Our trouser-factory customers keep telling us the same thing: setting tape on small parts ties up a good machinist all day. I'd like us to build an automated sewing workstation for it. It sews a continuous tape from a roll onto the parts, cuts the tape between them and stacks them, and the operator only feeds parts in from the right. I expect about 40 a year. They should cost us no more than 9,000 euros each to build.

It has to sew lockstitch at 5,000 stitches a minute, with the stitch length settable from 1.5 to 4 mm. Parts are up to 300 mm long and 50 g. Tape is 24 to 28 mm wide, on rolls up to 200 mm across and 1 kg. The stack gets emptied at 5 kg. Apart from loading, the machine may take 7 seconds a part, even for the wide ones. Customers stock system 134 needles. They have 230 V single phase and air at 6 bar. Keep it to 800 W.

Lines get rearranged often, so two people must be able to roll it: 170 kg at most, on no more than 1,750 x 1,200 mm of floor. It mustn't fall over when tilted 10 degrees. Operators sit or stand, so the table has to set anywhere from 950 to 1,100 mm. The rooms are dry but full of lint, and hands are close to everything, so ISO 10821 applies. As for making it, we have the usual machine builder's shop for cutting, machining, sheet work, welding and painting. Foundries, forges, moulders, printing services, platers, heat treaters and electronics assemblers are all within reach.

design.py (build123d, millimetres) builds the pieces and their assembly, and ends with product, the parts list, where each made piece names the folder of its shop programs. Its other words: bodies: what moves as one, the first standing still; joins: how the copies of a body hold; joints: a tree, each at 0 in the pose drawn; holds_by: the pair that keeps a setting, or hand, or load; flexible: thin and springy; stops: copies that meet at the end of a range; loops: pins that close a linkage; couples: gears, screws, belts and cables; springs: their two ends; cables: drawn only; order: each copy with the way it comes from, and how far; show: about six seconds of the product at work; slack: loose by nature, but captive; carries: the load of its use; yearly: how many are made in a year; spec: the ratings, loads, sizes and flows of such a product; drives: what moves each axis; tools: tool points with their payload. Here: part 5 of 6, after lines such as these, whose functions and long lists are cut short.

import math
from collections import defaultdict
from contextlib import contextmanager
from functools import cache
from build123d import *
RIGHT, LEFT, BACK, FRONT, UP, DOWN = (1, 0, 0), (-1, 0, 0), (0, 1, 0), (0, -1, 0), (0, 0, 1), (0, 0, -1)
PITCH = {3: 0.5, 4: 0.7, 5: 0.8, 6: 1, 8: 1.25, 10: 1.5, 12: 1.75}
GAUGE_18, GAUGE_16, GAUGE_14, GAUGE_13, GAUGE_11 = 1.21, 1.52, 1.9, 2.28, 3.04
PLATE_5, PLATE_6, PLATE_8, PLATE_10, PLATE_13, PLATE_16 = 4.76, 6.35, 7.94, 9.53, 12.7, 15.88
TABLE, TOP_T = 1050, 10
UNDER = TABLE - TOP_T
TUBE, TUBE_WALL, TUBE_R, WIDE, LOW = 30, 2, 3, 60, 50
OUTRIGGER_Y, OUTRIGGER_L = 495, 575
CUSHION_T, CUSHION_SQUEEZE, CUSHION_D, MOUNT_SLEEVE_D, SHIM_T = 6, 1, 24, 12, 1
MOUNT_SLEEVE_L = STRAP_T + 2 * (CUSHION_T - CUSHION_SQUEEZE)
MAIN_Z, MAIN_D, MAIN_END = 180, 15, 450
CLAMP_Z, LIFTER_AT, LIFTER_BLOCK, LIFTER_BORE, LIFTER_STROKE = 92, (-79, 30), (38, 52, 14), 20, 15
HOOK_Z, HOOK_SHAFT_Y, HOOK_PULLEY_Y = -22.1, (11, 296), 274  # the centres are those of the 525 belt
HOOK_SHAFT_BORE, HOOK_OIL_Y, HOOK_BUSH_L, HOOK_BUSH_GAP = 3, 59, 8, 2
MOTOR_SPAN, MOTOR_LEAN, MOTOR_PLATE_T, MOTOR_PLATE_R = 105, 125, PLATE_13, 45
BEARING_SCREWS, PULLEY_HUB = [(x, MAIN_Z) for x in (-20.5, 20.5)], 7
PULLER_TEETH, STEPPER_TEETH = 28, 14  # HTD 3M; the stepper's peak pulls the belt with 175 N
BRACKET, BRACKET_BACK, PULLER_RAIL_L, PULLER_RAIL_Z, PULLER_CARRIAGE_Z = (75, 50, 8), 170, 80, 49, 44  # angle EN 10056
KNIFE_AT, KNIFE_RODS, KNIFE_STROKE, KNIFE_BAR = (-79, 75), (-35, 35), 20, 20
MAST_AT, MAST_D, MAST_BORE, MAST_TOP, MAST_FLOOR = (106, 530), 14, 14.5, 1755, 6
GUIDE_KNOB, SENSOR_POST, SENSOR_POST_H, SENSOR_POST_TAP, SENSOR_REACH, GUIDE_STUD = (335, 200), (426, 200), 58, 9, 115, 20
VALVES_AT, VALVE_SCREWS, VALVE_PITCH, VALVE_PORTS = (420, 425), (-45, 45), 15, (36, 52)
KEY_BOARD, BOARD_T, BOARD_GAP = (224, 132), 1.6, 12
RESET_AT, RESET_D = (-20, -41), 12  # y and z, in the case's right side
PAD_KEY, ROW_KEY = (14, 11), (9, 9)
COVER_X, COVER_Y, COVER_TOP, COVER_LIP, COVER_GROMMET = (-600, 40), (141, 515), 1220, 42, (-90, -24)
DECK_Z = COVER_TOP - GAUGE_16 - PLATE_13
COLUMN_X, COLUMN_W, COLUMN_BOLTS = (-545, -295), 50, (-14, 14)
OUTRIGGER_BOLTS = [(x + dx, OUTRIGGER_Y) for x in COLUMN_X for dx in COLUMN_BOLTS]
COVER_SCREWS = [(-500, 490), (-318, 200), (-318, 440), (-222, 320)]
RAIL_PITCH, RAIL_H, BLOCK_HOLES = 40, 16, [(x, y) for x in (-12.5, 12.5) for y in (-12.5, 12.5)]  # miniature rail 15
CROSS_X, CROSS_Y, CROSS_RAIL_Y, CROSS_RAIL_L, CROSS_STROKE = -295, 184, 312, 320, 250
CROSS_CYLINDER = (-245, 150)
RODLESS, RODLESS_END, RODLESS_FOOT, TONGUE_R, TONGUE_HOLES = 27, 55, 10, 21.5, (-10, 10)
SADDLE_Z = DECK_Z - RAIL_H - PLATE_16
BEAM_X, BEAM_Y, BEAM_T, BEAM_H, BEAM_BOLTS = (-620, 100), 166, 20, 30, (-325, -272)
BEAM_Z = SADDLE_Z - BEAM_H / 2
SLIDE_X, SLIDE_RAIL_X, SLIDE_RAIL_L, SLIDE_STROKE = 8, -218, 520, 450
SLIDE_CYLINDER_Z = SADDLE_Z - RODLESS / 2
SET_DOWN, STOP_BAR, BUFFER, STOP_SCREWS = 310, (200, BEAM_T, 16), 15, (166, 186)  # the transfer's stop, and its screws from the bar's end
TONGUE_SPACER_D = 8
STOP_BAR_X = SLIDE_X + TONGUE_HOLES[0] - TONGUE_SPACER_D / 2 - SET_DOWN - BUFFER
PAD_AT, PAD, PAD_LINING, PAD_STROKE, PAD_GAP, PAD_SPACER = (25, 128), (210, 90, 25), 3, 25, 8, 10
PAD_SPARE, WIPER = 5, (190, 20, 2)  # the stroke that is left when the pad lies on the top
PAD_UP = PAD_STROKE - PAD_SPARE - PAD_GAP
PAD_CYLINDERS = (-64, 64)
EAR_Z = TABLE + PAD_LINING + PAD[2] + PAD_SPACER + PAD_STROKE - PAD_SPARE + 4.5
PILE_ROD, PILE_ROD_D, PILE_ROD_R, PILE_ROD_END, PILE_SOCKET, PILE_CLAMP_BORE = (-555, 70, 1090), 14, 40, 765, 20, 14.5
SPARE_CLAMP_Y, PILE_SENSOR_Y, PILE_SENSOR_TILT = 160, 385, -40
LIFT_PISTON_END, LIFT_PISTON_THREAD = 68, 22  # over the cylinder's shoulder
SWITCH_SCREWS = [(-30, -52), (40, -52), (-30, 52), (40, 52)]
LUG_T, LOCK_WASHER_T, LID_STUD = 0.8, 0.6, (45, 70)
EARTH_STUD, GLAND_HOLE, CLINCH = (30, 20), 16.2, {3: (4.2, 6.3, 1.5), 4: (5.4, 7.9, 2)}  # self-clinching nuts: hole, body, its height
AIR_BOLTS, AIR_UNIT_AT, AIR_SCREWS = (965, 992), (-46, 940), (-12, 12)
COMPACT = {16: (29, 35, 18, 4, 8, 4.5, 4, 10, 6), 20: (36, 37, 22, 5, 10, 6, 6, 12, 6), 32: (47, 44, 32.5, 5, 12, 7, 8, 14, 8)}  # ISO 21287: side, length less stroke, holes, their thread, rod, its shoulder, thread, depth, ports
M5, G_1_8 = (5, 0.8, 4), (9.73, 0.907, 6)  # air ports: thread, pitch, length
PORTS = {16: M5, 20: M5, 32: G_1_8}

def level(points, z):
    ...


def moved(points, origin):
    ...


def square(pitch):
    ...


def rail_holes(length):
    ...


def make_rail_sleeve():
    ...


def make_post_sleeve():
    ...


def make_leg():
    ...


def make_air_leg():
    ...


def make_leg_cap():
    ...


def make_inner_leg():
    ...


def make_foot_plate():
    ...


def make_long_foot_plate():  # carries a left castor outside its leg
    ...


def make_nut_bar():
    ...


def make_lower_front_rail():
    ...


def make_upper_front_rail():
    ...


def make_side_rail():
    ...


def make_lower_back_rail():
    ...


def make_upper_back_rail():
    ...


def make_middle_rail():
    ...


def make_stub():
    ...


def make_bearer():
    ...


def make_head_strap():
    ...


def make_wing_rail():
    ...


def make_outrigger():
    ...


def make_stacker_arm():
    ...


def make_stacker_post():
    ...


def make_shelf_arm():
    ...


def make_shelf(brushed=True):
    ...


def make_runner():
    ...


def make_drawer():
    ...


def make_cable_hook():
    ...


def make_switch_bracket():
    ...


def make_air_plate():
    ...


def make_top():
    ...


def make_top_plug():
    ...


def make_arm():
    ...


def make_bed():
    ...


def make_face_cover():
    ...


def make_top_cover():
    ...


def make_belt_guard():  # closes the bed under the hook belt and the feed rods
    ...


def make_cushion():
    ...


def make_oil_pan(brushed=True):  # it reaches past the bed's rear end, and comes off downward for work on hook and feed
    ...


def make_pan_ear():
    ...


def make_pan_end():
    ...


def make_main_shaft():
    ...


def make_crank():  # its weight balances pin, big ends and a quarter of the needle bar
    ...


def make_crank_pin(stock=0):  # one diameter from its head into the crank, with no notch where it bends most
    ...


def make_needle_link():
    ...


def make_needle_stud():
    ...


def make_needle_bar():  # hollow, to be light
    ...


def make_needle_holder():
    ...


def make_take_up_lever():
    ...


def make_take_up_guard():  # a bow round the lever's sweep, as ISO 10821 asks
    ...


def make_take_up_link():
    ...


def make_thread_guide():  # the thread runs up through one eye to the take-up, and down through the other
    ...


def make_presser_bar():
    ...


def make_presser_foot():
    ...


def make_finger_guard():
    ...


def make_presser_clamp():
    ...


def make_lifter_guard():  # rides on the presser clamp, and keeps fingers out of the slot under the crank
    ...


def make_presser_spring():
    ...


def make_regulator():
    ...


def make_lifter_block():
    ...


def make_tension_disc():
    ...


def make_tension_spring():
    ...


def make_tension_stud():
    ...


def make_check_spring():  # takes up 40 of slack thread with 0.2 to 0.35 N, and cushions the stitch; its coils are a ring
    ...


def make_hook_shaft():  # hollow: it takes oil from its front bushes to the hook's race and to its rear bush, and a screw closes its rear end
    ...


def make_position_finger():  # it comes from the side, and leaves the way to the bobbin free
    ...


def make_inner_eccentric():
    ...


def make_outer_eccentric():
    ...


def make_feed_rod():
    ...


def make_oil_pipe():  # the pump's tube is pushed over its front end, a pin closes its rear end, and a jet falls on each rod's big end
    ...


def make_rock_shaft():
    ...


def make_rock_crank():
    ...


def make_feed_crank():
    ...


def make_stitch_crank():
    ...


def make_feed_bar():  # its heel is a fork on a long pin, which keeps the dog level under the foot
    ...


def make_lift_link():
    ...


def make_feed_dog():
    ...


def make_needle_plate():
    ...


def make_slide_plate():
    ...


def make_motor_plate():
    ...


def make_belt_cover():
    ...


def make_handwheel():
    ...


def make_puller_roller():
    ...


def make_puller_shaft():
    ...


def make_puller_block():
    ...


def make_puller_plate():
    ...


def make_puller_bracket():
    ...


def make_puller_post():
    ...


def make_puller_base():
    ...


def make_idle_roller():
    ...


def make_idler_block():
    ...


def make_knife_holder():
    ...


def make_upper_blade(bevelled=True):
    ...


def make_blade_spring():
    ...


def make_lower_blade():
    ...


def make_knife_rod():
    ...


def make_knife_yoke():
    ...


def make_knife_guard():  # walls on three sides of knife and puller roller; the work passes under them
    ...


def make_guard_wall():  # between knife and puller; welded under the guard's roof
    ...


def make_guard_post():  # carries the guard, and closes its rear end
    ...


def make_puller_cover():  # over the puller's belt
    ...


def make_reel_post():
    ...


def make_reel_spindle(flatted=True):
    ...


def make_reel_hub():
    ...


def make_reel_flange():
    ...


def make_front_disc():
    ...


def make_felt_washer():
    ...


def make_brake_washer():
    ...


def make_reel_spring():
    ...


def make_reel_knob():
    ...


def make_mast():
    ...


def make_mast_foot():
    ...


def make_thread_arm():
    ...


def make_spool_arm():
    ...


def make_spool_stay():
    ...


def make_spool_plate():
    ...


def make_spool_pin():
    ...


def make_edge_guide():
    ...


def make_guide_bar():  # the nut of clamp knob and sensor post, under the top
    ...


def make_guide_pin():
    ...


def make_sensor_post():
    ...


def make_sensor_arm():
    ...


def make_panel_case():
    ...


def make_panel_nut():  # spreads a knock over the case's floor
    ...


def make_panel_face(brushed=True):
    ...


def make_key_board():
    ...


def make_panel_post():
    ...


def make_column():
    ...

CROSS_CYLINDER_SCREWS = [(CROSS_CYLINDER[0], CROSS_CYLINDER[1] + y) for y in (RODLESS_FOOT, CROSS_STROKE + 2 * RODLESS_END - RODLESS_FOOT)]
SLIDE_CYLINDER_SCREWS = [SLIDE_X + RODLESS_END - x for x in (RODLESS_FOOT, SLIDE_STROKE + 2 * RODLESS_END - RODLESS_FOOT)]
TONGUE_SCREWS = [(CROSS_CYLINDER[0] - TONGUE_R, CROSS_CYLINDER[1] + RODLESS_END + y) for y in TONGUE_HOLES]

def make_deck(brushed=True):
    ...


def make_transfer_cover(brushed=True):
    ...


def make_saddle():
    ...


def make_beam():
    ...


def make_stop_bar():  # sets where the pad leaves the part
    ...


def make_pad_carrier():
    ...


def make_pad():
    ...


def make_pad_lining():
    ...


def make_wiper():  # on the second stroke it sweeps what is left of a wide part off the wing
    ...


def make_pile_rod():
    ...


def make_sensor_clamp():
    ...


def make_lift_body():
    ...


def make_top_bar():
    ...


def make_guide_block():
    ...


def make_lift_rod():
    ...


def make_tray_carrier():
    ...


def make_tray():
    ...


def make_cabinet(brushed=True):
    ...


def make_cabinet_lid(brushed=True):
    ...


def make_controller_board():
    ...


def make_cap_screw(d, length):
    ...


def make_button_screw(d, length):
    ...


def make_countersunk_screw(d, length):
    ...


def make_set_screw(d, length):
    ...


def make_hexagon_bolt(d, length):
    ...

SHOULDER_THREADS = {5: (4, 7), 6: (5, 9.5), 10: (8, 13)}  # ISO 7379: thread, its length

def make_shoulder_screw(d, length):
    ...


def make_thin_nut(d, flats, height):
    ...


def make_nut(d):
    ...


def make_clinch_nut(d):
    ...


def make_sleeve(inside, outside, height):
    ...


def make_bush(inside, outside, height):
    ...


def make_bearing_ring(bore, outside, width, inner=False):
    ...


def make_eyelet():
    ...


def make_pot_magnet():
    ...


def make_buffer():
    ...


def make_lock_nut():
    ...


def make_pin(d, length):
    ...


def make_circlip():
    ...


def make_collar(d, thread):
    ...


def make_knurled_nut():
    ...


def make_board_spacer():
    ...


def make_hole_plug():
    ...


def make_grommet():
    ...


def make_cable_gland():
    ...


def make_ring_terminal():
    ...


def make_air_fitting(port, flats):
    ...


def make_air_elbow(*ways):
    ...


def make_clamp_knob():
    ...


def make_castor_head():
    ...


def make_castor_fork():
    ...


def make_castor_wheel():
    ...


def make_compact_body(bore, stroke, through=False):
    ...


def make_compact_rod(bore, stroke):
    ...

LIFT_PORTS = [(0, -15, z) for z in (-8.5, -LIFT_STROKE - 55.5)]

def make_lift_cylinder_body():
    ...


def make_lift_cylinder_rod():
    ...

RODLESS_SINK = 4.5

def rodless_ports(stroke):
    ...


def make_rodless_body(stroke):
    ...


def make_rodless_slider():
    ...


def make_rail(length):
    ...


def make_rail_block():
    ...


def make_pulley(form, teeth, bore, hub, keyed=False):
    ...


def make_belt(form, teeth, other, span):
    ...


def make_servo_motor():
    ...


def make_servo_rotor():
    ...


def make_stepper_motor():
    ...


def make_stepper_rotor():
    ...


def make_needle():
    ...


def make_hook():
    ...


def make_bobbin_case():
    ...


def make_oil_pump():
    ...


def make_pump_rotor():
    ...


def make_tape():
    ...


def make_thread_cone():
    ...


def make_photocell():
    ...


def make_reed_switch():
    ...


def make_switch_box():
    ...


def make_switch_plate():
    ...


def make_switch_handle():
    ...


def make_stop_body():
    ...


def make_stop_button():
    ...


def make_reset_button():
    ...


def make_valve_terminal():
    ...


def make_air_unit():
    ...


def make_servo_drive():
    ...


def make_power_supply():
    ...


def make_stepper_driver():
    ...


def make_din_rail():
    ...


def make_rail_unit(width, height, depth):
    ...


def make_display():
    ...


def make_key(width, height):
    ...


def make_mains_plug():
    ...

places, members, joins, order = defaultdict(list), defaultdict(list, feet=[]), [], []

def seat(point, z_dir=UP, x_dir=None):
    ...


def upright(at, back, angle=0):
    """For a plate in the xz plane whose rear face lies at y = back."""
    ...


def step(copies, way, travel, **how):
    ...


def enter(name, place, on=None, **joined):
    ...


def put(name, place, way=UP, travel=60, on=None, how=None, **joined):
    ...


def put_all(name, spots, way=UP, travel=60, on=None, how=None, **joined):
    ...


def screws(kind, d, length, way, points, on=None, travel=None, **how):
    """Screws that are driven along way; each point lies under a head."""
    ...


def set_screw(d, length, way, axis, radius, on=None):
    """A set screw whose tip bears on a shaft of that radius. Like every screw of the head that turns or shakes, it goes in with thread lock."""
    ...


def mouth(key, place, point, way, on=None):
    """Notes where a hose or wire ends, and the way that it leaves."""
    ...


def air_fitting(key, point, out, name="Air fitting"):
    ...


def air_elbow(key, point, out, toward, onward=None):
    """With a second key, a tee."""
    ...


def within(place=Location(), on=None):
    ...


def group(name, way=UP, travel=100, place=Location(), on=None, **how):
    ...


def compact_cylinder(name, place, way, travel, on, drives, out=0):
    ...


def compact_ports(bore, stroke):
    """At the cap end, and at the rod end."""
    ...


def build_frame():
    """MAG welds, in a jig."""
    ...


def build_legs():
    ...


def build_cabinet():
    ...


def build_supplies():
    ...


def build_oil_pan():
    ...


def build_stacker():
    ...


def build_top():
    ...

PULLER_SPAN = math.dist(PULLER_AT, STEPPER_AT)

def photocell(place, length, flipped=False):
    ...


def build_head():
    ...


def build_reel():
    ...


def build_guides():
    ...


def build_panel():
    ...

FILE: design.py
def build_transfer():
    put_all("Column", [Pos(x, OUTRIGGER_Y, UNDER) for x in COLUMN_X])
    screws("hex", 6, 40, UP, level(OUTRIGGER_BOLTS, UNDER - TUBE))
    with group("pile rod", FRONT, 40):
        put("Pile rod", Pos(PILE_ROD))
        for y, tilt, kind, length in ((SPARE_CLAMP_Y, 180, "cap", 30), (PILE_SENSOR_Y, PILE_SENSOR_TILT, "set", 6)):
            clamp = Pos(PILE_ROD[0], y, PILE_ROD[2]) * Rot(0, tilt, 0)
            with within(clamp):
                put("Sensor clamp", Location(), BACK, 380)
                screws(kind, 5, length, DOWN, [(0, 0, PILE_ROD_D / 2 + length)], travel=14)
        photocell(clamp * seat((0, 0, -17), DOWN, BACK), 16, flipped=True)
        mouth("pile", clamp, (-6, 16, -22.5), BACK)
    set_screw(5, 8, RIGHT, (PILE_ROD[0], OUTRIGGER_Y - 5, PILE_ROD[2]), PILE_ROD_D / 2)
    with group("transfer", UP, 140):
        put("Deck", Pos(0, 0, DECK_Z))
        hung = lambda x, y: seat((x, y, DECK_Z), DOWN, BACK)
        step([enter("Cross rail", hung(CROSS_X, CROSS_RAIL_Y)), enter("Cross carriage", hung(CROSS_X, CROSS_Y), "beam")], DOWN, 40)
        holes = [(CROSS_X, CROSS_RAIL_Y + y, DECK_Z - 5.5) for y in rail_holes(CROSS_RAIL_L)]
        screws("cap", 3, 12, UP, holes[2:], travel=20)
        screws("cap", 3, 12, UP, holes[:2], travel=20, aside={"Cross carriage-1": [0, 100, 0]})
        x, y = CROSS_CYLINDER
        beside = lambda y: seat((x, y, DECK_Z), DOWN, FRONT)
        step([enter("Cross cylinder", beside(y + CROSS_STROKE + 2 * RODLESS_END)), enter("Cross slider", beside(y + RODLESS_END), "beam")], DOWN, 40)
        screws("cap", 4, 30, UP, level(CROSS_CYLINDER_SCREWS, DECK_Z - RODLESS + RODLESS_SINK))
        with within(beside(y + CROSS_STROKE + 2 * RODLESS_END)):
            for k, port in enumerate(rodless_ports(CROSS_STROKE)):
                air_fitting(f"push-off {k}", port, FRONT)
        with within(on="beam"):
            put("Saddle", Pos(CROSS_X, CROSS_Y, SADDLE_Z), DOWN)
            screws("sunk", 3, 20, UP, level(moved(BLOCK_HOLES, (CROSS_X, CROSS_Y)), SADDLE_Z))
            screws("sunk", 4, 25, UP, level(TONGUE_SCREWS, SADDLE_Z))
            put("Beam", Pos(0, BEAM_Y, BEAM_Z), DOWN)
            screws("sunk", 5, 40, UP, [(x, BEAM_Y + BEAM_T / 2, SADDLE_Z - BEAM_H) for x in BEAM_BOLTS])
            step([enter("Slide rail", upright((SLIDE_RAIL_X, BEAM_Z), BEAM_Y)), enter("Slide carriage", upright((SLIDE_X, BEAM_Z), BEAM_Y), "carriage")], FRONT, 40)
            holes = [(SLIDE_RAIL_X + x, BEAM_Y - 5.5, BEAM_Z) for x in rail_holes(SLIDE_RAIL_L)]
            screws("cap", 3, 12, BACK, holes[:-2], travel=20)
            screws("cap", 3, 12, BACK, holes[-2:], travel=20, aside={"Slide carriage-1": [-100, 0, 0]})
            behind = lambda x: seat((x, BEAM_Y + BEAM_T, SLIDE_CYLINDER_Z), BACK)
            step([enter("Slide cylinder", behind(SLIDE_X - SLIDE_STROKE - RODLESS_END)), enter("Slide slider", behind(SLIDE_X), "carriage")], DOWN, 40)
            screws("cap", 4, 30, FRONT, [(x, BEAM_Y + BEAM_T + RODLESS - RODLESS_SINK, SLIDE_CYLINDER_Z) for x in SLIDE_CYLINDER_SCREWS])
            with within(behind(SLIDE_X - SLIDE_STROKE - RODLESS_END)):
                for k, (port, toward) in enumerate(zip(rodless_ports(SLIDE_STROKE), (RIGHT, LEFT))):
                    air_elbow(f"transfer {k}", port, FRONT, toward)
            with within(Pos(STOP_BAR_X, BEAM_Y + BEAM_T / 2, BEAM_Z - BEAM_H / 2 - STOP_BAR[2])):
                with group("stop bar", DOWN, 40, on="stop bar"):
                    put("Stop bar", Location())
                    put("Buffer", seat((0, 0, STOP_BAR[2] / 2), RIGHT), RIGHT, 15)
                put_all("Washer M6", [seat((-x, 0, 0), DOWN) for x in STOP_SCREWS], DOWN, 20)
                screws("cap", 6, 30, UP, [(-x, 0, -1.6) for x in STOP_SCREWS])
        with within(Pos(SLIDE_X, 0, 0), "carriage"):
            web, tongue = BEAM_Y - RAIL_H, SLIDE_CYLINDER_Z - TONGUE_R
            put("Pad carrier", Pos(0, web, BEAM_Z), FRONT)
            screws("button", 3, 6, BACK, [(x, web - GAUGE_11, BEAM_Z + z) for x, z in BLOCK_HOLES])
            put_all("Long spacer", [seat((x, web, tongue), BACK) for x in TONGUE_HOLES], DOWN)
            screws("cap", 4, 55, BACK, [(x, web - GAUGE_11, tongue) for x in TONGUE_HOLES])
            top = TABLE + PAD_GAP + PAD_LINING + PAD[2]
            for x in PAD_CYLINDERS:
                cylinder = seat((x, PAD_AT[1], EAR_Z + COMPACT[16][1] + PAD_STROKE), DOWN, LEFT)
                compact_cylinder("Pad", cylinder, UP, 40, "carriage", "pad", PAD_UP)
                screws("button", 4, 10, UP, level(moved(square(COMPACT[16][2])[:2], (x, PAD_AT[1])), EAR_Z - GAUGE_11))
                with within(cylinder):
                    for k, port in enumerate(compact_ports(16, PAD_STROKE)):
                        air_elbow(f"pad {k}" if x > 0 else f"second pad {k}", port, FRONT, LEFT, f"onward {k}" if x > 0 else None)
            put_all("Short spacer", [Pos(x, PAD_AT[1], top) for x in PAD_CYLINDERS], DOWN, on="pad")
            pad = put("Pad", Pos(PAD_AT[0] - SLIDE_X, PAD_AT[1], top - PAD[2]), DOWN, on="pad")
            screws("sunk", 4, 40, UP, [(x, PAD_AT[1], top - PAD[2]) for x in PAD_CYLINDERS], "pad")
            put("Pad lining", Pos(PAD_AT[0] - SLIDE_X, PAD_AT[1], TABLE + PAD_GAP), DOWN, on="pad", glue=[pad])
            put("Wiper", upright((PAD_AT[0] - SLIDE_X, TABLE + PAD_GAP), PAD_AT[1] + PAD[1] / 2 + WIPER[2]), BACK, 20, "pad", glue=[pad])
    screws("sunk", 6, 25, DOWN, level(OUTRIGGER_BOLTS, DECK_Z + PLATE_13))
    cover = put("Transfer cover", Pos(0, 0, COVER_TOP))
    put("Grommet", seat((COVER_GROMMET[0], COVER_Y[0], COVER_TOP + COVER_GROMMET[1]), BACK), FRONT, 20, press=[cover])
    screws("button", 4, 10, DOWN, level(COVER_SCREWS, COVER_TOP))


for build in (build_frame, build_legs, build_cabinet, build_supplies, build_stacker, build_top, build_head, build_oil_pan, build_transfer, build_guides, build_reel, build_panel):
    build()


def copies(name, piece):
    return [place * piece for place in places[name]]


if __name__ == "__main__":
    assembly = Compound(children=[
        *copies("Air leg", make_air_leg()),  # Air leg
        *copies("Rail sleeve", make_rail_sleeve()),  # Rail sleeve
        *copies("Lower front rail", make_lower_front_rail()),  # Lower front rail
        *copies("Upper front rail", make_upper_front_rail()),  # Upper front rail
        *copies("Leg", make_leg()),  # Leg
        *copies("Side rail", make_side_rail()),  # Side rail
        *copies("Lower back rail", make_lower_back_rail()),  # Lower back rail
        *copies("Upper back rail", make_upper_back_rail()),  # Upper back rail
        *copies("Middle rail", make_middle_rail()),  # Middle rail
        *copies("Leg cap", make_leg_cap()),  # Leg cap
        *copies("Stub", make_stub()),  # Stub
        *copies("Bearer", make_bearer()),  # Bearer
        *copies("Head strap", make_head_strap()),  # Head strap
        *copies("Wing rail", make_wing_rail()),  # Wing rail
        *copies("Outrigger", make_outrigger()),  # Outrigger
        *copies("Stacker arm", make_stacker_arm()),  # Stacker arm
        *copies("Stacker post", make_stacker_post()),  # Stacker post
        *copies("Post sleeve", make_post_sleeve()),  # Post sleeve
        *copies("Shelf arm", make_shelf_arm()),  # Shelf arm
        *copies("Shelf", make_shelf()),  # Shelf
        *copies("Clinch nut M4", make_clinch_nut(4)),  # Clinch nut M4
        *copies("Runner", make_runner()),  # Runner
        *copies("Switch bracket", make_switch_bracket()),  # Switch bracket
        *copies("Inner leg", make_inner_leg()),  # Inner leg
        *copies("Foot plate", make_foot_plate()),  # Foot plate
        *copies("Long foot plate", make_long_foot_plate()),  # Long foot plate
        *copies("Nut bar", make_nut_bar()),  # Nut bar
        *copies("Washer M8", make_sleeve(8.4, 16, 1.6)),  # Washer M8
        *copies("Hexagon bolt M8x16", make_hexagon_bolt(8, 16)),  # Hexagon bolt M8x16
        *copies("Castor head", make_castor_head()),  # Castor head
        *copies("Castor fork", make_castor_fork()),  # Castor fork
        *copies("Castor wheel", make_castor_wheel()),  # Castor wheel
        *copies("Cabinet", make_cabinet()),  # Cabinet
        *copies("Grommet", make_grommet()),  # Grommet
        *copies("Cable gland", make_cable_gland()),  # Cable gland
        *copies("Gland nut", make_thin_nut(16, 22, 5)),  # Gland nut
        *copies("Clinch nut M3", make_clinch_nut(3)),  # Clinch nut M3
        *copies("Hexagon bolt M5x16", make_hexagon_bolt(5, 16)),  # Hexagon bolt M5x16
        *copies("Lock washer", make_sleeve(5.3, 10, LOCK_WASHER_T)),  # Lock washer
        *copies("Nut M5", make_nut(5)),  # Nut M5
        *copies("Ring terminal", make_ring_terminal()),  # Ring terminal
        *copies("Power supply", make_power_supply()),  # Power supply
        *copies("Button screw M3x5", make_button_screw(3, 5)),  # Button screw M3x5
        *copies("Stepper driver", make_stepper_driver()),  # Stepper driver
        *copies("Button screw M4x8", make_button_screw(4, 8)),  # Button screw M4x8
        *copies("Mounting rail", make_din_rail()),  # Mounting rail
        *copies("Button screw M4x6", make_button_screw(4, 6)),  # Button screw M4x6
        *copies("Circuit breaker", make_rail_unit(36, 80, 72)),  # Circuit breaker
        *copies("Mains filter", make_rail_unit(45, 76, 62)),  # Mains filter
        *copies("Contactor", make_rail_unit(45, 60, 64)),  # Contactor
        *copies("Terminal row", make_rail_unit(62, 48, 44)),  # Terminal row
        *copies("Safety relay", make_rail_unit(17.5, 90, 71)),  # Safety relay
        *copies("Board spacer", make_board_spacer()),  # Board spacer
        *copies("Controller board", make_controller_board()),  # Controller board
        *copies("Button screw M3x6", make_button_screw(3, 6)),  # Button screw M3x6
        *copies("Hexagon bolt M6x40", make_hexagon_bolt(6, 40)),  # Hexagon bolt M6x40
        *copies("Nut M6", make_nut(6)),  # Nut M6
        *copies("Cabinet lid", make_cabinet_lid()),  # Cabinet lid
        *copies("Switch box", make_switch_box()),  # Switch box
        *copies("Switch plate", make_switch_plate()),  # Switch plate
        *copies("Switch handle", make_switch_handle()),  # Switch handle
        *copies("Cap screw M5x12", make_cap_screw(5, 12)),  # Cap screw M5x12
        *copies("Shoulder screw 10 x 50 long", make_shoulder_screw(10, 50)),  # Shoulder screw 10 x 50 long
        *copies("Mains plug", make_mains_plug()),  # Mains plug
        *copies("Air plate", make_air_plate()),  # Air plate
        *copies("Air unit", make_air_unit()),  # Air unit
        *copies("Cap screw M4x10", make_cap_screw(4, 10)),  # Cap screw M4x10
        *copies("Cable hook", make_cable_hook()),  # Cable hook
        *copies("Drawer magnet", make_pot_magnet()),  # Drawer magnet
        *copies("Nut M3", make_nut(3)),  # Nut M3
        *copies("Drawer", make_drawer()),  # Drawer
        *copies("Cap screw M4x20", make_cap_screw(4, 20)),  # Cap screw M4x20
        *copies("Servo drive", make_servo_drive()),  # Servo drive
        *copies("Button screw M5x8", make_button_screw(5, 8)),  # Button screw M5x8
        *copies("Cushion", make_cushion()),  # Cushion
        *copies("Peel shim", make_sleeve(8.4, CUSHION_D, SHIM_T)),  # Peel shim
        *copies("Lift body", make_lift_body()),  # Lift body
        *copies("Hexagon bolt M8x45", make_hexagon_bolt(8, 45)),  # Hexagon bolt M8x45
        *copies("Nut M8", make_nut(8)),  # Nut M8
        *copies("Top bar", make_top_bar()),  # Top bar
        *copies("Guide block", make_guide_block()),  # Guide block
        *copies("Cap screw M5x45", make_cap_screw(5, 45)),  # Cap screw M5x45
        *copies("Lift bush", make_bush(16, 22, 25)),  # Lift bush
        *copies("Lift cylinder", make_lift_cylinder_body()),  # Lift cylinder
        *copies("Lift piston", make_lift_cylinder_rod()),  # Lift piston
        *copies("Large air fitting", make_air_fitting(G_1_8, 13)),  # Large air fitting
        *copies("Rod nut", make_thin_nut(10, 16, 5)),  # Rod nut
        *copies("Tray carrier", make_tray_carrier()),  # Tray carrier
        *copies("Lift rod", make_lift_rod()),  # Lift rod
        *copies("Countersunk screw M8x50", make_countersunk_screw(8, 50)),  # Countersunk screw M8x50
        *copies("Tray", make_tray()),  # Tray
        *copies("Countersunk screw M6x20", make_countersunk_screw(6, 20)),  # Countersunk screw M6x20
        *copies("Top", make_top()),  # Top
        *copies("Top plug", make_top_plug()),  # Top plug
        *copies("Mast foot", make_mast_foot()),  # Mast foot
        *copies("Mast", make_mast()),  # Mast
        *copies("Large washer M8", make_sleeve(8.4, 24, 2)),  # Large washer M8
        *copies("Cap screw M8x30", make_cap_screw(8, 30)),  # Cap screw M8x30
        *copies("Valve terminal", make_valve_terminal()),  # Valve terminal
        *copies("Cap screw M5x16", make_cap_screw(5, 16)),  # Cap screw M5x16
        *copies("Stop switch", make_stop_body()),  # Stop switch
        *copies("Stop button", make_stop_button()),  # Stop button
        *copies("Stop nut", make_thin_nut(22, 27, 6)),  # Stop nut
        *copies("Bed", make_bed()),  # Bed
        *copies("Rock bush", make_bush(10, 16, 16)),  # Rock bush
        *copies("Hook bush", make_bush(8, 12, HOOK_BUSH_L)),  # Hook bush
        *copies("Air elbow", make_air_elbow(RIGHT)),  # Air elbow
        *copies("Bar bush", make_bush(8, 12, 16)),  # Bar bush
        *copies("Feed bar", make_feed_bar()),  # Feed bar
        *copies("Feed crank", make_feed_crank()),  # Feed crank
        *copies("Dowel 5 x 32 long", make_pin(5, 32)),  # Dowel 5 x 32 long
        *copies("Lift link", make_lift_link()),  # Lift link
        *copies("Shoulder screw 5 x 5 long", make_shoulder_screw(5, 5)),  # Shoulder screw 5 x 5 long
        *copies("Rock crank", make_rock_crank()),  # Rock crank
        *copies("Outer eccentric", make_outer_eccentric()),  # Outer eccentric
        *copies("Feed rod", make_feed_rod()),  # Feed rod
        *copies("Inner eccentric", make_inner_eccentric()),  # Inner eccentric
        *copies("Stitch crank", make_stitch_crank()),  # Stitch crank
        *copies("Shoulder screw 5 x 6.5 long", make_shoulder_screw(5, 6.5)),  # Shoulder screw 5 x 6.5 long
        *copies("Rock shaft", make_rock_shaft()),  # Rock shaft
        *copies("Set screw M5x5", make_set_screw(5, 5)),  # Set screw M5x5
        *copies("Rock collar", make_collar(10, 5)),  # Rock collar
        *copies("Oil pump", make_oil_pump()),  # Oil pump
        *copies("Pump rotor", make_pump_rotor()),  # Pump rotor
        *copies("Cap screw M4x12", make_cap_screw(4, 12)),  # Cap screw M4x12
        *copies("Hook pulley", make_pulley("T5", 16, 8, 18)),  # Hook pulley
        *copies("Shaft collar", make_collar(8, 4)),  # Shaft collar
        *copies("Hook shaft", make_hook_shaft()),  # Hook shaft
        *copies("Set screw M4x6", make_set_screw(4, 6)),  # Set screw M4x6
        *copies("Set screw M4x5", make_set_screw(4, 5)),  # Set screw M4x5
        *copies("Set screw M4x4", make_set_screw(4, 4)),  # Set screw M4x4
        *copies("Hook", make_hook()),  # Hook
        *copies("Bobbin case", make_bobbin_case()),  # Bobbin case
        *copies("Position finger", make_position_finger()),  # Position finger
        *copies("Feed dog", make_feed_dog()),  # Feed dog
        *copies("Countersunk screw M3x10", make_countersunk_screw(3, 10)),  # Countersunk screw M3x10
        *copies("Idler block", make_idler_block()),  # Idler block
        *copies("Idle roller", make_idle_roller()),  # Idle roller
        *copies("Shoulder screw 6 x 25 long", make_shoulder_screw(6, 25)),  # Shoulder screw 6 x 25 long
        *copies("Needle plate", make_needle_plate()),  # Needle plate
        *copies("Countersunk screw M3x8", make_countersunk_screw(3, 8)),  # Countersunk screw M3x8

        *copies("Slide plate", make_slide_plate()),  # Slide plate
        *copies("Lower blade", make_lower_blade()),  # Lower blade
        *copies("Countersunk screw M4x16", make_countersunk_screw(4, 16)),  # Countersunk screw M4x16
        *copies("Knife cylinder", make_compact_body(32, KNIFE_STROKE, through=True)),  # Knife cylinder
        *copies("Knife piston", make_compact_rod(32, KNIFE_STROKE)),  # Knife piston
        *copies("Cap screw M5x75", make_cap_screw(5, 75)),  # Cap screw M5x75
        *copies("Reed switch", make_reed_switch()),  # Reed switch
        *copies("Knife holder", make_knife_holder()),  # Knife holder
        *copies("Knife rod", make_knife_rod()),  # Knife rod
        *copies("Cap screw M5x30", make_cap_screw(5, 30)),  # Cap screw M5x30
        *copies("Upper blade", make_upper_blade()),  # Upper blade
        *copies("Blade spring", make_blade_spring()),  # Blade spring
        *copies("Shoulder screw 5 x 8 long", make_shoulder_screw(5, 8)),  # Shoulder screw 5 x 8 long
        *copies("Knife yoke", make_knife_yoke()),  # Knife yoke
        *copies("Cap screw M5x25", make_cap_screw(5, 25)),  # Cap screw M5x25
        *copies("Cap screw M8x25", make_cap_screw(8, 25)),  # Cap screw M8x25
        *copies("Puller post", make_puller_post()),  # Puller post
        *copies("Puller rail", make_rail(PULLER_RAIL_L)),  # Puller rail
        *copies("Puller carriage", make_rail_block()),  # Puller carriage
        *copies("Cap screw M3x12", make_cap_screw(3, 12)),  # Cap screw M3x12
        *copies("Puller bracket", make_puller_bracket()),  # Puller bracket
        *copies("Puller cylinder", make_compact_body(16, LIFTER_STROKE)),  # Puller cylinder
        *copies("Puller piston", make_compact_rod(16, LIFTER_STROKE)),  # Puller piston
        *copies("Cap screw M4x16", make_cap_screw(4, 16)),  # Cap screw M4x16
        *copies("Puller base", make_puller_base()),  # Puller base
        *copies("Countersunk screw M4x12", make_countersunk_screw(4, 12)),  # Countersunk screw M4x12
        *copies("Countersunk screw M5x16", make_countersunk_screw(5, 16)),  # Countersunk screw M5x16
        *copies("Button screw M4x12", make_button_screw(4, 12)),  # Button screw M4x12
        *copies("Puller block", make_puller_block()),  # Puller block
        *copies("Puller bearing outer ring", make_bearing_ring(8, 22, 7)),  # Puller bearing outer ring
        *copies("Puller bearing inner ring", make_bearing_ring(8, 22, 7, inner=True)),  # Puller bearing inner ring
        *copies("Puller plate", make_puller_plate()),  # Puller plate
        *copies("Stepper motor", make_stepper_motor()),  # Stepper motor
        *copies("Stepper rotor", make_stepper_rotor()),  # Stepper rotor
        *copies("Puller shaft", make_puller_shaft()),  # Puller shaft
        *copies("Puller spacer", make_sleeve(8, 11, 6)),  # Puller spacer
        *copies("Puller pulley", make_pulley("HTD 3M", PULLER_TEETH, 8, 18)),  # Puller pulley
        *copies("Stepper pulley", make_pulley("HTD 3M", STEPPER_TEETH, 6.35, 15)),  # Stepper pulley
        *copies("Puller belt", make_belt("HTD 3M", PULLER_TEETH, STEPPER_TEETH, PULLER_SPAN)),  # Puller belt
        *copies("Puller roller", make_puller_roller()),  # Puller roller
        *copies("Dowel 6 x 18 long", make_pin(6, 18)),  # Dowel 6 x 18 long
        *copies("Arm", make_arm()),  # Arm
        *copies("Cap screw M8x20", make_cap_screw(8, 20)),  # Cap screw M8x20
        *copies("Main needle bearing", make_bush(15, 21, 16)),  # Main needle bearing
        *copies("Hook drive pulley", make_pulley("T5", 32, 15, 32)),  # Hook drive pulley
        *copies("Hook belt", make_belt("T5", 32, 16, MAIN_Z - HOOK_Z)),  # Hook belt
        *copies("Main shaft", make_main_shaft()),  # Main shaft
        *copies("Crank", make_crank()),  # Crank
        *copies("Set screw M6x12", make_set_screw(6, 12)),  # Set screw M6x12
        *copies("Set screw M4x8", make_set_screw(4, 8)),  # Set screw M4x8
        *copies("Set screw M5x8", make_set_screw(5, 8)),  # Set screw M5x8
        *copies("Belt guard", make_belt_guard()),  # Belt guard
        *copies("Take-up lever", make_take_up_lever()),  # Take-up lever
        *copies("Needle bearing", make_bush(8, 12, 8)),  # Needle bearing
        *copies("Eyelet", make_eyelet()),  # Eyelet
        *copies("Needle link", make_needle_link()),  # Needle link
        *copies("Link bush", make_bush(6, 8, 8)),  # Link bush
        *copies("Crank pin", make_crank_pin()),  # Crank pin
        *copies("Set screw M5x6", make_set_screw(5, 6)),  # Set screw M5x6
        *copies("Hole plug", make_hole_plug()),  # Hole plug
        *copies("Take-up link", make_take_up_link()),  # Take-up link
        *copies("Dowel 4 x 8 long", make_pin(4, 8)),  # Dowel 4 x 8 long
        *copies("Needle stud", make_needle_stud()),  # Needle stud
        *copies("Needle bar", make_needle_bar()),  # Needle bar
        *copies("Needle holder", make_needle_holder()),  # Needle holder
        *copies("Needle", make_needle()),  # Needle
        *copies("Set screw M3x3", make_set_screw(3, 3)),  # Set screw M3x3
        *copies("Presser clamp", make_presser_clamp()),  # Presser clamp
        *copies("Presser spring", make_presser_spring()),  # Presser spring
        *copies("Presser foot", make_presser_foot()),  # Presser foot
        *copies("Finger guard", make_finger_guard()),  # Finger guard
        *copies("Presser bar", make_presser_bar()),  # Presser bar
        *copies("Regulator", make_regulator()),  # Regulator
        *copies("Regulator nut", make_thin_nut(14, 21, 7)),  # Regulator nut
        *copies("Lifter block", make_lifter_block()),  # Lifter block
        *copies("Presser cylinder", make_compact_body(LIFTER_BORE, LIFTER_STROKE)),  # Presser cylinder
        *copies("Presser piston", make_compact_rod(LIFTER_BORE, LIFTER_STROKE)),  # Presser piston
        *copies("Cap screw M5x20", make_cap_screw(5, 20)),  # Cap screw M5x20
        *copies("Air fitting", make_air_fitting(M5, 10)),  # Air fitting
        *copies("Lifter guard", make_lifter_guard()),  # Lifter guard
        *copies("Cap screw M6x20", make_cap_screw(6, 20)),  # Cap screw M6x20
        *copies("Face cover", make_face_cover()),  # Face cover
        *copies("Countersunk screw M4x20", make_countersunk_screw(4, 20)),  # Countersunk screw M4x20
        *copies("Thread guide", make_thread_guide()),  # Thread guide
        *copies("Button screw M4x10", make_button_screw(4, 10)),  # Button screw M4x10
        *copies("Take-up guard", make_take_up_guard()),  # Take-up guard
        *copies("Dowel 3 x 12 long", make_pin(3, 12)),  # Dowel 3 x 12 long
        *copies("Tension stud", make_tension_stud()),  # Tension stud
        *copies("Check spring", make_check_spring()),  # Check spring
        *copies("Tension disc", make_tension_disc()),  # Tension disc
        *copies("Tension spring", make_tension_spring()),  # Tension spring
        *copies("Tension nut", make_knurled_nut()),  # Tension nut
        *copies("Thin nut M4", make_thin_nut(4, 7, 2)),  # Thin nut M4
        *copies("Guard post", make_guard_post()),  # Guard post
        *copies("Knife guard", make_knife_guard()),  # Knife guard
        *copies("Guard wall", make_guard_wall()),  # Guard wall
        *copies("Photocell", make_photocell()),  # Photocell
        *copies("Cap screw M3x16", make_cap_screw(3, 16)),  # Cap screw M3x16
        *copies("Cap screw M5x65", make_cap_screw(5, 65)),  # Cap screw M5x65
        *copies("Puller cover", make_puller_cover()),  # Puller cover
        *copies("Oil pipe", make_oil_pipe()),  # Oil pipe
        *copies("Dowel 2 x 8 long", make_pin(2, 8)),  # Dowel 2 x 8 long
        *copies("Top cover", make_top_cover()),  # Top cover
        *copies("Nut M4", make_nut(4)),  # Nut M4
        *copies("Dowel 5 x 20 long", make_pin(5, 20)),  # Dowel 5 x 20 long
        *copies("Circlip", make_circlip()),  # Circlip
        *copies("Motor plate", make_motor_plate()),  # Motor plate
        *copies("Cap screw M6x25", make_cap_screw(6, 25)),  # Cap screw M6x25
        *copies("Main bearing outer ring", make_bearing_ring(15, 32, 9)),  # Main bearing outer ring
        *copies("Main bearing inner ring", make_bearing_ring(15, 32, 9, inner=True)),  # Main bearing inner ring
        *copies("Large washer M4", make_sleeve(4.3, 12, 1)),  # Large washer M4
        *copies("Servo motor", make_servo_motor()),  # Servo motor
        *copies("Servo rotor", make_servo_rotor()),  # Servo rotor
        *copies("Cap screw M4x25", make_cap_screw(4, 25)),  # Cap screw M4x25
        *copies("Shim ring", make_sleeve(15, 20, 1)),  # Shim ring
        *copies("Main pulley", make_pulley("T5", 24, 15, 27)),  # Main pulley
        *copies("Motor pulley", make_pulley("T5", 24, 14, 27, keyed=True)),  # Motor pulley
        *copies("Motor belt", make_belt("T5", 24, 24, MOTOR_SPAN)),  # Motor belt
        *copies("Washer M4", make_sleeve(4.3, 9, 0.8)),  # Washer M4
        *copies("Belt cover", make_belt_cover()),  # Belt cover
        *copies("Cap screw M4x35", make_cap_screw(4, 35)),  # Cap screw M4x35
        *copies("Handwheel", make_handwheel()),  # Handwheel
        *copies("Mount sleeve", make_sleeve(8.4, MOUNT_SLEEVE_D, MOUNT_SLEEVE_L)),  # Mount sleeve
        *copies("Hexagon bolt M8x35", make_hexagon_bolt(8, 35)),  # Hexagon bolt M8x35
        *copies("Oil pan", make_oil_pan()),  # Oil pan
        *copies("Pan end", make_pan_end()),  # Pan end
        *copies("Pan ear", make_pan_ear()),  # Pan ear
        *copies("Column", make_column()),  # Column
        *copies("Pile rod", make_pile_rod()),  # Pile rod
        *copies("Sensor clamp", make_sensor_clamp()),  # Sensor clamp
        *copies("Deck", make_deck()),  # Deck
        *copies("Cross rail", make_rail(CROSS_RAIL_L)),  # Cross rail
        *copies("Cross carriage", make_rail_block()),  # Cross carriage
        *copies("Cross cylinder", make_rodless_body(CROSS_STROKE)),  # Cross cylinder
        *copies("Cross slider", make_rodless_slider()),  # Cross slider
        *copies("Cap screw M4x30", make_cap_screw(4, 30)),  # Cap screw M4x30
        *copies("Saddle", make_saddle()),  # Saddle
        *copies("Countersunk screw M3x20", make_countersunk_screw(3, 20)),  # Countersunk screw M3x20
        *copies("Countersunk screw M4x25", make_countersunk_screw(4, 25)),  # Countersunk screw M4x25
        *copies("Beam", make_beam()),  # Beam
        *copies("Countersunk screw M5x40", make_countersunk_screw(5, 40)),  # Countersunk screw M5x40
        *copies("Slide rail", make_rail(SLIDE_RAIL_L)),  # Slide rail
        *copies("Slide carriage", make_rail_block()),  # Slide carriage
        *copies("Slide cylinder", make_rodless_body(SLIDE_STROKE)),  # Slide cylinder
        *copies("Slide slider", make_rodless_slider()),  # Slide slider
        *copies("Stop bar", make_stop_bar()),  # Stop bar
        *copies("Buffer", make_buffer()),  # Buffer
        *copies("Washer M6", make_sleeve(6.4, 12, 1.6)),  # Washer M6
        *copies("Cap screw M6x30", make_cap_screw(6, 30)),  # Cap screw M6x30
        *copies("Pad carrier", make_pad_carrier()),  # Pad carrier
        *copies("Long spacer", make_sleeve(4.3, TONGUE_SPACER_D, 45)),  # Long spacer
        *copies("Cap screw M4x55", make_cap_screw(4, 55)),  # Cap screw M4x55
        *copies("Pad cylinder", make_compact_body(16, PAD_STROKE)),  # Pad cylinder
        *copies("Pad piston", make_compact_rod(16, PAD_STROKE)),  # Pad piston
        *copies("Air tee", make_air_elbow(RIGHT, LEFT)),  # Air tee
        *copies("Short spacer", make_sleeve(4.3, 8, PAD_SPACER)),  # Short spacer
        *copies("Pad", make_pad()),  # Pad
        *copies("Countersunk screw M4x40", make_countersunk_screw(4, 40)),  # Countersunk screw M4x40
        *copies("Pad lining", make_pad_lining()),  # Pad lining
        *copies("Wiper", make_wiper()),  # Wiper
        *copies("Countersunk screw M6x25", make_countersunk_screw(6, 25)),  # Countersunk screw M6x25
        *copies("Transfer cover", make_transfer_cover()),  # Transfer cover
        *copies("Edge guide", make_edge_guide()),  # Edge guide
        *copies("Guide pin", make_guide_pin()),  # Guide pin
        *copies("Guide bar", make_guide_bar()),  # Guide bar
        *copies("Clamp knob", make_clamp_knob()),  # Clamp knob
        *copies("Sensor post", make_sensor_post()),  # Sensor post
        *copies("Sensor arm", make_sensor_arm()),  # Sensor arm
        *copies("Cap screw M3x14", make_cap_screw(3, 14)),  # Cap screw M3x14
        *copies("Reel post", make_reel_post()),  # Reel post
        *copies("Reel spindle", make_reel_spindle()),  # Reel spindle
        *copies("Reel hub", make_reel_hub()),  # Reel hub
        *copies("Reel bush", make_bush(12, 16, 12)),  # Reel bush
        *copies("Reel flange", make_reel_flange()),  # Reel flange
        *copies("Tape", make_tape()),  # Tape
        *copies("Front disc", make_front_disc()),  # Front disc
        *copies("Brake washer", make_brake_washer()),  # Brake washer
        *copies("Felt washer", make_felt_washer()),  # Felt washer
        *copies("Reel spring", make_reel_spring()),  # Reel spring
        *copies("Reel knob", make_reel_knob()),  # Reel knob
        *copies("Lock nut", make_lock_nut()),  # Lock nut
        *copies("Spool stay", make_spool_stay()),  # Spool stay
        *copies("Spool arm", make_spool_arm()),  # Spool arm
        *copies("Mast collar", make_collar(MAST_D, 5)),  # Mast collar
        *copies("Thread arm", make_thread_arm()),  # Thread arm
        *copies("Spool plate", make_spool_plate()),  # Spool plate
        *copies("Spool pin", make_spool_pin()),  # Spool pin
        *copies("Thread cone", make_thread_cone()),  # Thread cone
        *copies("Panel post", make_panel_post()),  # Panel post
        *copies("Panel case", make_panel_case()),  # Panel case
        *copies("Panel nut", make_panel_nut()),  # Panel nut
        *copies("Reset button", make_reset_button()),  # Reset button
        *copies("Reset nut", make_thin_nut(RESET_D, 14, 2.5)),  # Reset nut
        *copies("Key board", make_key_board()),  # Key board
        *copies("Red key", make_key(*PAD_KEY)),  # Red key
        *copies("Grey key", make_key(*PAD_KEY)),  # Grey key
        *copies("Yellow key", make_key(*PAD_KEY)),  # Yellow key
        *copies("Function key", make_key(*ROW_KEY)),  # Function key
        *copies("Display", make_display()),  # Display
        *copies("Panel face", make_panel_face()),  # Panel face
        *copies("Standoff M3", make_sleeve(3, 4.2, BOARD_GAP)),  # Standoff M3
        *copies("Cap screw M3x50", make_cap_screw(3, 50)),  # Cap screw M3x50
        *copies("Large washer M6", make_sleeve(6.4, 18, 1.6)),  # Large washer M6
        *copies("Cap screw M6x100", make_cap_screw(6, 100)),  # Cap screw M6x100
    ])

PALE, HEAD_PAINT, GOLD, BLACK = "#d9d8cc paint", "#e6e1c8 paint", "#9a9150 paint", "#17171a paint"
YELLOW_ZINC = "#8f8a58 zinc"
STEEL, SHEET, ALLOY, SHAFTING, STAINLESS = "mild steel S235", "steel DC01", "aluminium 6061-T6", "hardened shaft steel", "stainless steel 304"
MADE = [
    (STEEL, PALE, "Leg, Air leg, Leg cap, Lower front rail, Upper front rail, Side rail, Lower back rail, Upper back rail, Middle rail, Stub, Bearer, Head strap, Wing rail, "
                  "Outrigger, Stacker arm, Stacker post, Shelf arm, Runner, Switch bracket, Rail sleeve, Post sleeve"),
    ("structural steel S355", PALE, "Pile rod"),
    ("alloy steel 42CrMo4", PALE, "Mast"),
    (STEEL, YELLOW_ZINC, "Inner leg, Foot plate, Long foot plate, Nut bar, Thread arm, Spool arm, Pad carrier, Air plate, Cable hook, Guide bar, Panel nut, Brake washer, Spool stay"),
    (STEEL, BLACK, "Lift body"),
    (STEEL, "blackened steel", "Knife holder, Knife yoke, Presser clamp, Idler block, Position finger, Puller bracket, Puller base, Puller plate"),
    (SHEET, PALE, "Shelf, Cabinet, Cabinet lid"),
    (SHEET, HEAD_PAINT, "Top cover"),
    (SHEET, "#f2f1e8 paint", "Drawer"),
    (SHEET, BLACK, "Oil pan, Pan end, Pan ear, Belt guard"),
    ("aluminium 5052-H32", BLACK, "Transfer cover"),
    ("phenolic laminate", "#efe7a8 plastic", "Top"),
    ("phenolic laminate", "#cfc68e plastic", "Tray"),
    ("cast iron", HEAD_PAINT, "Arm, Bed"),
    (ALLOY, HEAD_PAINT, "Face cover, Motor plate"),
    (ALLOY, "aluminium", "Lifter block, Handwheel, Puller block, Puller post, Reel hub, Reel knob, Mast foot, Panel post, Column, Deck, Saddle, Tray carrier, Sensor arm, Spool plate, Reel post, "
                         "Guard post, Stop bar"),
    ("aluminium 7075-T6", "aluminium", "Needle link, Take-up lever"),
    (ALLOY, "#a39a5c anodised aluminium", "Beam, Top bar, Guide block, Sensor clamp"),
    (ALLOY, "#c9cbcb paint", "Panel face"),
    (SHAFTING, "ground steel", "Main shaft, Needle bar, Presser bar, Hook shaft, Rock shaft, Puller shaft, Knife rod, Lift rod"),
    ("steel C45", "blackened steel", "Crank, Rock crank, Feed crank, Stitch crank, Feed bar"),
    ("alloy steel 42CrMo4", "steel", "Needle stud, Needle holder, Inner eccentric, Outer eccentric, Puller roller, Reel spindle, Presser foot"),
    ("case-hardening steel 16MnCr5", "ground steel", "Crank pin"),
    ("free-cutting steel 11SMnPb30", "nickel", "Regulator, Tension stud, Spool pin, Guide pin, Sensor post"),
    ("phosphor bronze", "bronze", "Take-up link, Feed rod, Lift link, Idle roller"),
    ("tool steel O1", "steel", "Feed dog, Needle plate, Tension disc, Upper blade, Lower blade"),
    (STAINLESS, "stainless steel", "Slide plate, Knife guard, Guard wall, Puller cover, Take-up guard, Edge guide, Finger guard, Lifter guard, Thread guide"),
    ("spring steel", "steel", "Presser spring, Tension spring, Check spring, Blade spring, Reel spring"),
    ("PA12", HEAD_PAINT, "Belt cover"),
    ("PA12", "black plastic", "Panel case"),
    ("PET", "#38362a plastic", "Reel flange"),
    ("acetal (POM)", "white plastic", "Front disc"),
    (ALLOY, "white paint", "Pad"),
    ("acetal (POM)", "black plastic", "Top plug"),
    ("rubber NBR", "black rubber", "Cushion, Wiper"),
    ("foam", "grey foam", "Pad lining"),
    ("felt", "white felt", "Felt washer"),
    ("FR4", "green", "Key board, Controller board"),
    ("brass C260", "brass", "Oil pipe"),
]


def thread(d, start, way, depth, male=False, pitch=None):
    return {"male": male, "d": d, "pitch": pitch or PITCH[d], "from": list(start), "to": list(Vector(start) + Vector(way) * depth)}


def tapped(d, depth, way, points):
    return [thread(d, point, way, depth) for point in points]


def air_ports(port, points):
    return [thread(port[0], point, BACK, port[2] + 0.5, False, port[1]) for point in points]


def air_connector(name, port, grams):
    return unit(f"push-in {name}, 4 mm tube, 10 bar", "brass", "nickel", grams, [thread(port[0], (0, 0, 0), DOWN, port[2], True, port[1])])


def unit(name, material, finish, grams=None, threads=None, **more):
    return {"bought": name, "material": material, "finish": finish, **({"grams": grams} if grams else {}), **({"threads": threads} if threads else {}), **more}


def compact_unit(name, bore, stroke, grams, through=False):
    _, dead, holes, fixing, _, shoulder, rod, depth, _ = COMPACT[bore]
    sold = f"compact air cylinder {bore} x {stroke}, ISO 21287, magnetic piston"
    ends = tapped(fixing, 2 * fixing, UP, level(square(holes), 0)) + tapped(fixing, 2 * fixing, DOWN, level(square(holes), dead + stroke))
    return {f"{name} cylinder": unit(sold, "aluminium", "aluminium", grams, air_ports(PORTS[bore], compact_ports(bore, stroke)) + ([] if through else ends)),
            f"{name} piston": unit(sold, "stainless steel", "stainless steel", grams // 6, [thread(rod, (0, 0, dead + stroke + shoulder), DOWN, depth)])}


def rail_unit(name, length):
    sold = f"profile rail and carriage miniature 15, long, {length} long"
    return {f"{name} rail": unit(sold, "bearing steel", "ground steel", round(1.06 * length)),
            f"{name} carriage": unit(sold, "bearing steel", "ground steel", 92, tapped(3, 4.5, DOWN, level(BLOCK_HOLES, RAIL_H)))}


def slide_units(name, stroke, length):
    sold = f"rodless air cylinder 16 x {stroke}, end cushions, two reed switches"
    return {f"{name} cylinder": unit(sold, "aluminium", "aluminium", 150 + stroke, air_ports(M5, rodless_ports(stroke))),
            f"{name} slider": unit(sold, "aluminium", "aluminium", 45, tapped(4, 7, UP, [(x, TONGUE_R, 9) for x in TONGUE_HOLES])), **rail_unit(name, length)}


def pulley_unit(form, teeth, bore, hub):
    return unit(f"timing pulley {form}, {teeth} teeth, bore {bore}", "aluminium", "aluminium", None, [thread(4, (hub / 2, 0, PULLEY_HUB / 2), LEFT, (hub - bore) / 2)])


CASTOR = "swivel castor 75 x 25, stem M12 x 25, brake, 60 kg"
SERVO = "AC servo motor 600 W, 230 V, 1.9 N m, 5000 rpm, 60 mm flange, encoder with index"
STEPPER = "NEMA stepper motor 23, 56 x 56, shaft 6.35, 1.2 N m, 2.8 A"
ROUND_CYLINDER = "round air cylinder 25 x 190, ISO 6432, rod 18 longer, 295 N at 6 bar"
MAIN_SWITCH = "main switch 230 V 20 A, two poles, in enclosure with glands"
STOP = "emergency stop 22 mm, 40 mm mushroom, twist release, 2 NC"
ROTARY_HOOK, PUMP = "rotary hook with bobbin case and prewound bobbin, lockstitch, oiled through its shaft", "sewing machine oil pump with strainer"
KEY = "tact switch 6 x 6 with cap"
STANDARDS = {"Cap screw": "ISO4762", "Button screw": "ISO7380", "Countersunk screw": "ISO10642", "Set screw": "ISO4026", "Hexagon bolt": "ISO4017", "Nut": "ISO4032", "Washer": "ISO7089"}
BOUGHT = {
    **{name: {"bought": f"{STANDARDS[kind]} {size}"} for name in places for kind, _, size in [name.rpartition(" ")] if kind in STANDARDS and size.startswith("M")},
    **{name: unit(f"shoulder screw {d} x {length}, 12.9", "steel", "blackened steel", None, [thread(SHOULDER_THREADS[int(d)][0], (0, 0, 0), DOWN, SHOULDER_THREADS[int(d)][1], True)])
       for name in places if name.startswith("Shoulder screw") for d, _, length in [name.split()[2:5]]},
    **{name: {"bought": f"ISO2338 {name.split()[1]}x{name.split()[3]}"} for name in places if name.startswith("Dowel")},
    **{name: unit(f"sintered bronze bush {size}", "sintered bronze", "bronze") for name, size in
       (("Bar bush", "8 x 12 x 16"), ("Hook bush", "8 x 12 x 8"), ("Rock bush", "10 x 16 x 16"), ("Reel bush", "12 x 16 x 12"), ("Lift bush", "16 x 22 x 25"))},
    **{f"{name} bearing {side} ring": {"bought": f"BEARING {size}"} for name, size in (("Main", 6002), ("Puller", 608)) for side in ("inner", "outer")},
    **compact_unit("Presser", LIFTER_BORE, LIFTER_STROKE, 140), **compact_unit("Puller", 16, LIFTER_STROKE, 89), **rail_unit("Puller", PULLER_RAIL_L),
    **compact_unit("Pad", 16, PAD_STROKE, 105), **compact_unit("Knife", 32, KNIFE_STROKE, 290, through=True),
    **slide_units("Cross", CROSS_STROKE, CROSS_RAIL_L), **slide_units("Slide", SLIDE_STROKE, SLIDE_RAIL_L),
    "Castor head": unit(CASTOR, "zinc steel", YELLOW_ZINC, 69, [thread(12, (0, 0, 0), UP, 25, True)]),
    "Castor fork": unit(CASTOR, "zinc steel", YELLOW_ZINC, 156),
    "Castor wheel": unit(CASTOR, "rubber", "#4b4d45 rubber", 101),
    "Lift cylinder": unit(ROUND_CYLINDER, "stainless steel", "stainless steel", 256, [thread(22, (0, 0, 0), UP, 22, True, 1.5), *air_ports(G_1_8, LIFT_PORTS)]),
    "Lift piston": unit(ROUND_CYLINDER, "stainless steel", "chrome", 196, [thread(10, (0, 0, LIFT_PISTON_END), DOWN, LIFT_PISTON_THREAD, True, 1.25)]),
    "Air fitting": air_connector("pneumatic fitting M5, straight", M5, 8), "Large air fitting": air_connector("pneumatic fitting G1/8, straight", G_1_8, 13),
    "Air elbow": air_connector("elbow M5, swivelling", M5, 5), "Air tee": air_connector("branch tee M5, swivelling", M5, 7),
    "Servo motor": unit(SERVO, "aluminium", BLACK, 1400),
    "Servo rotor": unit(SERVO, "steel", "steel", 450),
    "Stepper motor": unit(STEPPER, "steel", BLACK, 560),
    "Stepper rotor": unit(STEPPER, "steel", "steel", 140),
    "Main pulley": pulley_unit("T5", 24, 15, 27), "Motor pulley": pulley_unit("T5", 24, 14, 27),
    "Hook drive pulley": pulley_unit("T5", 32, 15, 32), "Hook pulley": pulley_unit("T5", 16, 8, 18),
    "Puller pulley": pulley_unit("HTD 3M", PULLER_TEETH, 8, 18), "Stepper pulley": pulley_unit("HTD 3M", STEPPER_TEETH, 6.35, 15),
    **{name: unit(f"timing belt {size}, endless", "rubber", "black rubber", flexible=True) for name, size in
       (("Motor belt", "T5, 10 wide, 330 long"), ("Hook belt", "T5, 10 wide, 525 long"), ("Puller belt", "HTD 3M, 9 wide, 204 long"))},
    "Needle bearing": unit("drawn cup needle bearing HK0808, 8 x 12 x 8", "bearing steel", "steel", 3),
    "Main needle bearing": unit("drawn cup needle bearing HK1516, 15 x 21 x 16, sealed", "bearing steel", "steel", 15),
    "Rock collar": unit("set collar DIN 705 A10", "steel", "blackened steel", None, [thread(5, (10, 0, 5), LEFT, 5)]),
    "Shaft collar": unit("set collar DIN 705 A8", "steel", "blackened steel", None, [thread(4, (8, 0, 4), LEFT, 4)]),
    "Circlip": unit("shaft circlip DIN 471 15 x 1, groove 14.3 x 1.1", "spring steel", "blackened steel"),
    "Shim ring": unit("shim ring 15 x 20 x 1", "steel", "steel"),
    "Puller spacer": unit("spacer sleeve 8 x 11 x 6", "steel", "steel"),
    "Long spacer": unit("spacer sleeve 4.3 x 8 x 45", "steel", "zinc steel"),
    "Short spacer": unit("spacer sleeve 4.3 x 8 x 10", "aluminium", "aluminium"),
    **{f"Large washer M{d}": unit(f"large washer ISO 7093 M{d}", "steel", "zinc steel") for d in (4, 6, 8)},
    "Mount sleeve": unit("spacer sleeve 8.4 x 12 x 18", "steel", "zinc steel"),
    "Peel shim": unit("laminated shim 8.4 x 24 x 1, peeled until the bed is flush", "steel", "steel"),
    "Link bush": unit("wrapped bronze bush 6 x 8 x 8, greased", "bronze", "bronze"),
    "Eyelet": unit("flanged thread eyelet 2 x 4, polished alumina", "ceramic", "white", 0.2),
    "Mast collar": unit("set collar 14 x 28 x 14", "steel", YELLOW_ZINC, None, [thread(5, (MAST_D, 0, MAST_D / 2), LEFT, MAST_D / 2)]),
    "Lock nut": unit("flat knurled nut M8, 30 x 8", "steel", "zinc steel", None, [thread(8, (0, 0, 0), UP, 8)]),
    "Drawer magnet": unit("ferrite pot magnet 16 x 4.5 with stud M3 x 7, 18 N", "steel", "zinc steel", 5, [thread(3, (0, 0, 0), DOWN, 7, True)]),
    "Buffer": unit("rubber buffer 15 x 15 with stud M4 x 10", "rubber", "black rubber", 5, [thread(4, (0, 0, 0), DOWN, 10, True)]),
    "Thin nut M4": {"bought": "ISO4035 M4"},
    "Tension nut": {"bought": "DIN466 M4"},
    **{f"Clinch nut M{d}": {"bought": f"CLINCH M{d}"} for d in CLINCH},
    "Rod nut": {"bought": "ISO4035 M10x1.25"},
    "Regulator nut": {"bought": "ISO4035 M14x1"},
    "Cable gland": unit("nylon gland with M16 x 1.5 entry, grips cable of 4.5 to 10", "PA6", "light grey plastic", 6, [thread(16, (0, 0, 0), DOWN, 7, True, 1.5)]),
    "Gland nut": unit("lock nut M16 x 1.5, nylon", "PA6", "light grey plastic", 1, [thread(16, (0, 0, 0), UP, 5, False, 1.5)]),
    "Ring terminal": unit("insulated ring lug, hole 5.3, for wire of 1.5 to 2.5 mm2", "copper", "tin", 1),
    "Lock washer": unit("serrated lock washer DIN 6798 A 5.3, pressed flat", "spring steel", "zinc steel"),
    "Standoff M3": {"bought": "STANDOFF M3x12"},
    "Board spacer": unit("hexagon standoff M3 x 8, male and female", "brass", "brass", None, [thread(3, (0, 0, 0), DOWN, 5, True), thread(3, (0, 0, 8), DOWN, 6)]),
    "Hole plug": unit("rubber hole plug 12", "rubber", "black rubber"),
    "Grommet": unit("rubber grommet 16 x 12", "rubber", "black rubber"),
    "Clamp knob": unit("star knob 36 with stud M5 x 20", "PA6", "#c8321e plastic", 24, [thread(5, (0, 0, 0), DOWN, GUIDE_STUD, True)]),
    "Needle": unit("sewing machine needle, system 134, Nm 100", "steel", "chrome"),
    "Hook": unit(ROTARY_HOOK, "steel", "chrome", 26, [thread(4, (8, 0, 16), LEFT, 4)]),
    "Bobbin case": unit(ROTARY_HOOK, "steel", "chrome", 24),
    "Oil pump": unit(PUMP, "aluminium", BLACK, 110),
    "Pump rotor": unit(PUMP, "steel", "steel", 22, [thread(4, (8, 0, -13.5), LEFT, 4)]),
    "Tape": unit("roll of tape, 26 wide", "fabric", "white fabric", 220, prop=True),
    "Mains plug": unit("mains plug CEE 7/7, 16 A, moulded on its cord", "PVC", "#c9c7b4 plastic", 45),
    "Thread cone": unit("cone of sewing thread, 5000 m", "fabric", "black fabric", 160, prop=True),
    "Photocell": unit("diffuse photocell 24 V, flat housing", "PBT", "dark grey plastic", 12),
    "Reed switch": unit("cylinder reed switch 24 V with groove clip", "PA6", "black plastic", 3),
    "Switch box": unit(MAIN_SWITCH, "PC", "#bcb99c plastic", 420, tapped(5, 10, UP, level(SWITCH_SCREWS, 0))),
    "Switch plate": unit(MAIN_SWITCH, "PC", "#e0c616 plastic", 18),
    "Switch handle": unit(MAIN_SWITCH, "PA6", "#d42a14 plastic", 45),
    "Stop switch": unit(STOP, "PA6", "#e0c616 plastic", 30, [thread(22, (0, 0, 0), DOWN, 22, True, 1.5)]),
    "Stop button": unit(STOP, "PA6", "#d42a14 plastic", 14),
    "Stop nut": unit("panel nut M22 x 1.5", "PA6", "black plastic", 3, [thread(22, (0, 0, 0), UP, 6, False, 1.5)]),
    "Reset button": unit("push button 12 mm, 1 NO, 24 V", "brass", "nickel", 9, [thread(RESET_D, (0, 0, 0), DOWN, 12, True, 0.75)]),
    "Reset nut": unit("panel nut M12 x 0.75", "brass", "nickel", 1, [thread(RESET_D, (0, 0, 0), UP, 2.5, False, 0.75)]),
    "Safety relay": unit("safety relay 24 V, two channels, monitored reset, 2 NO 6 A, with rail clip", "PA6", "#e0c616 plastic", 130),
    "Valve terminal": unit("valve terminal 24 V 1 W a coil: six 5/2 solenoid valves, one 5/3 with closed centre, one pressure regulator, exhaust throttles, eight sensor inputs",
                           "aluminium", "#b5b3a8 paint", 750, tapped(5, 10, UP, [(x, 0, 0) for x in VALVE_SCREWS])),
    "Air unit": unit("filter regulator G1/4 with gauge and 24 V soft-start and dump valve", "aluminium", GOLD, 480, tapped(4, 8, UP, [(x, 0, 0) for x in AIR_SCREWS])),
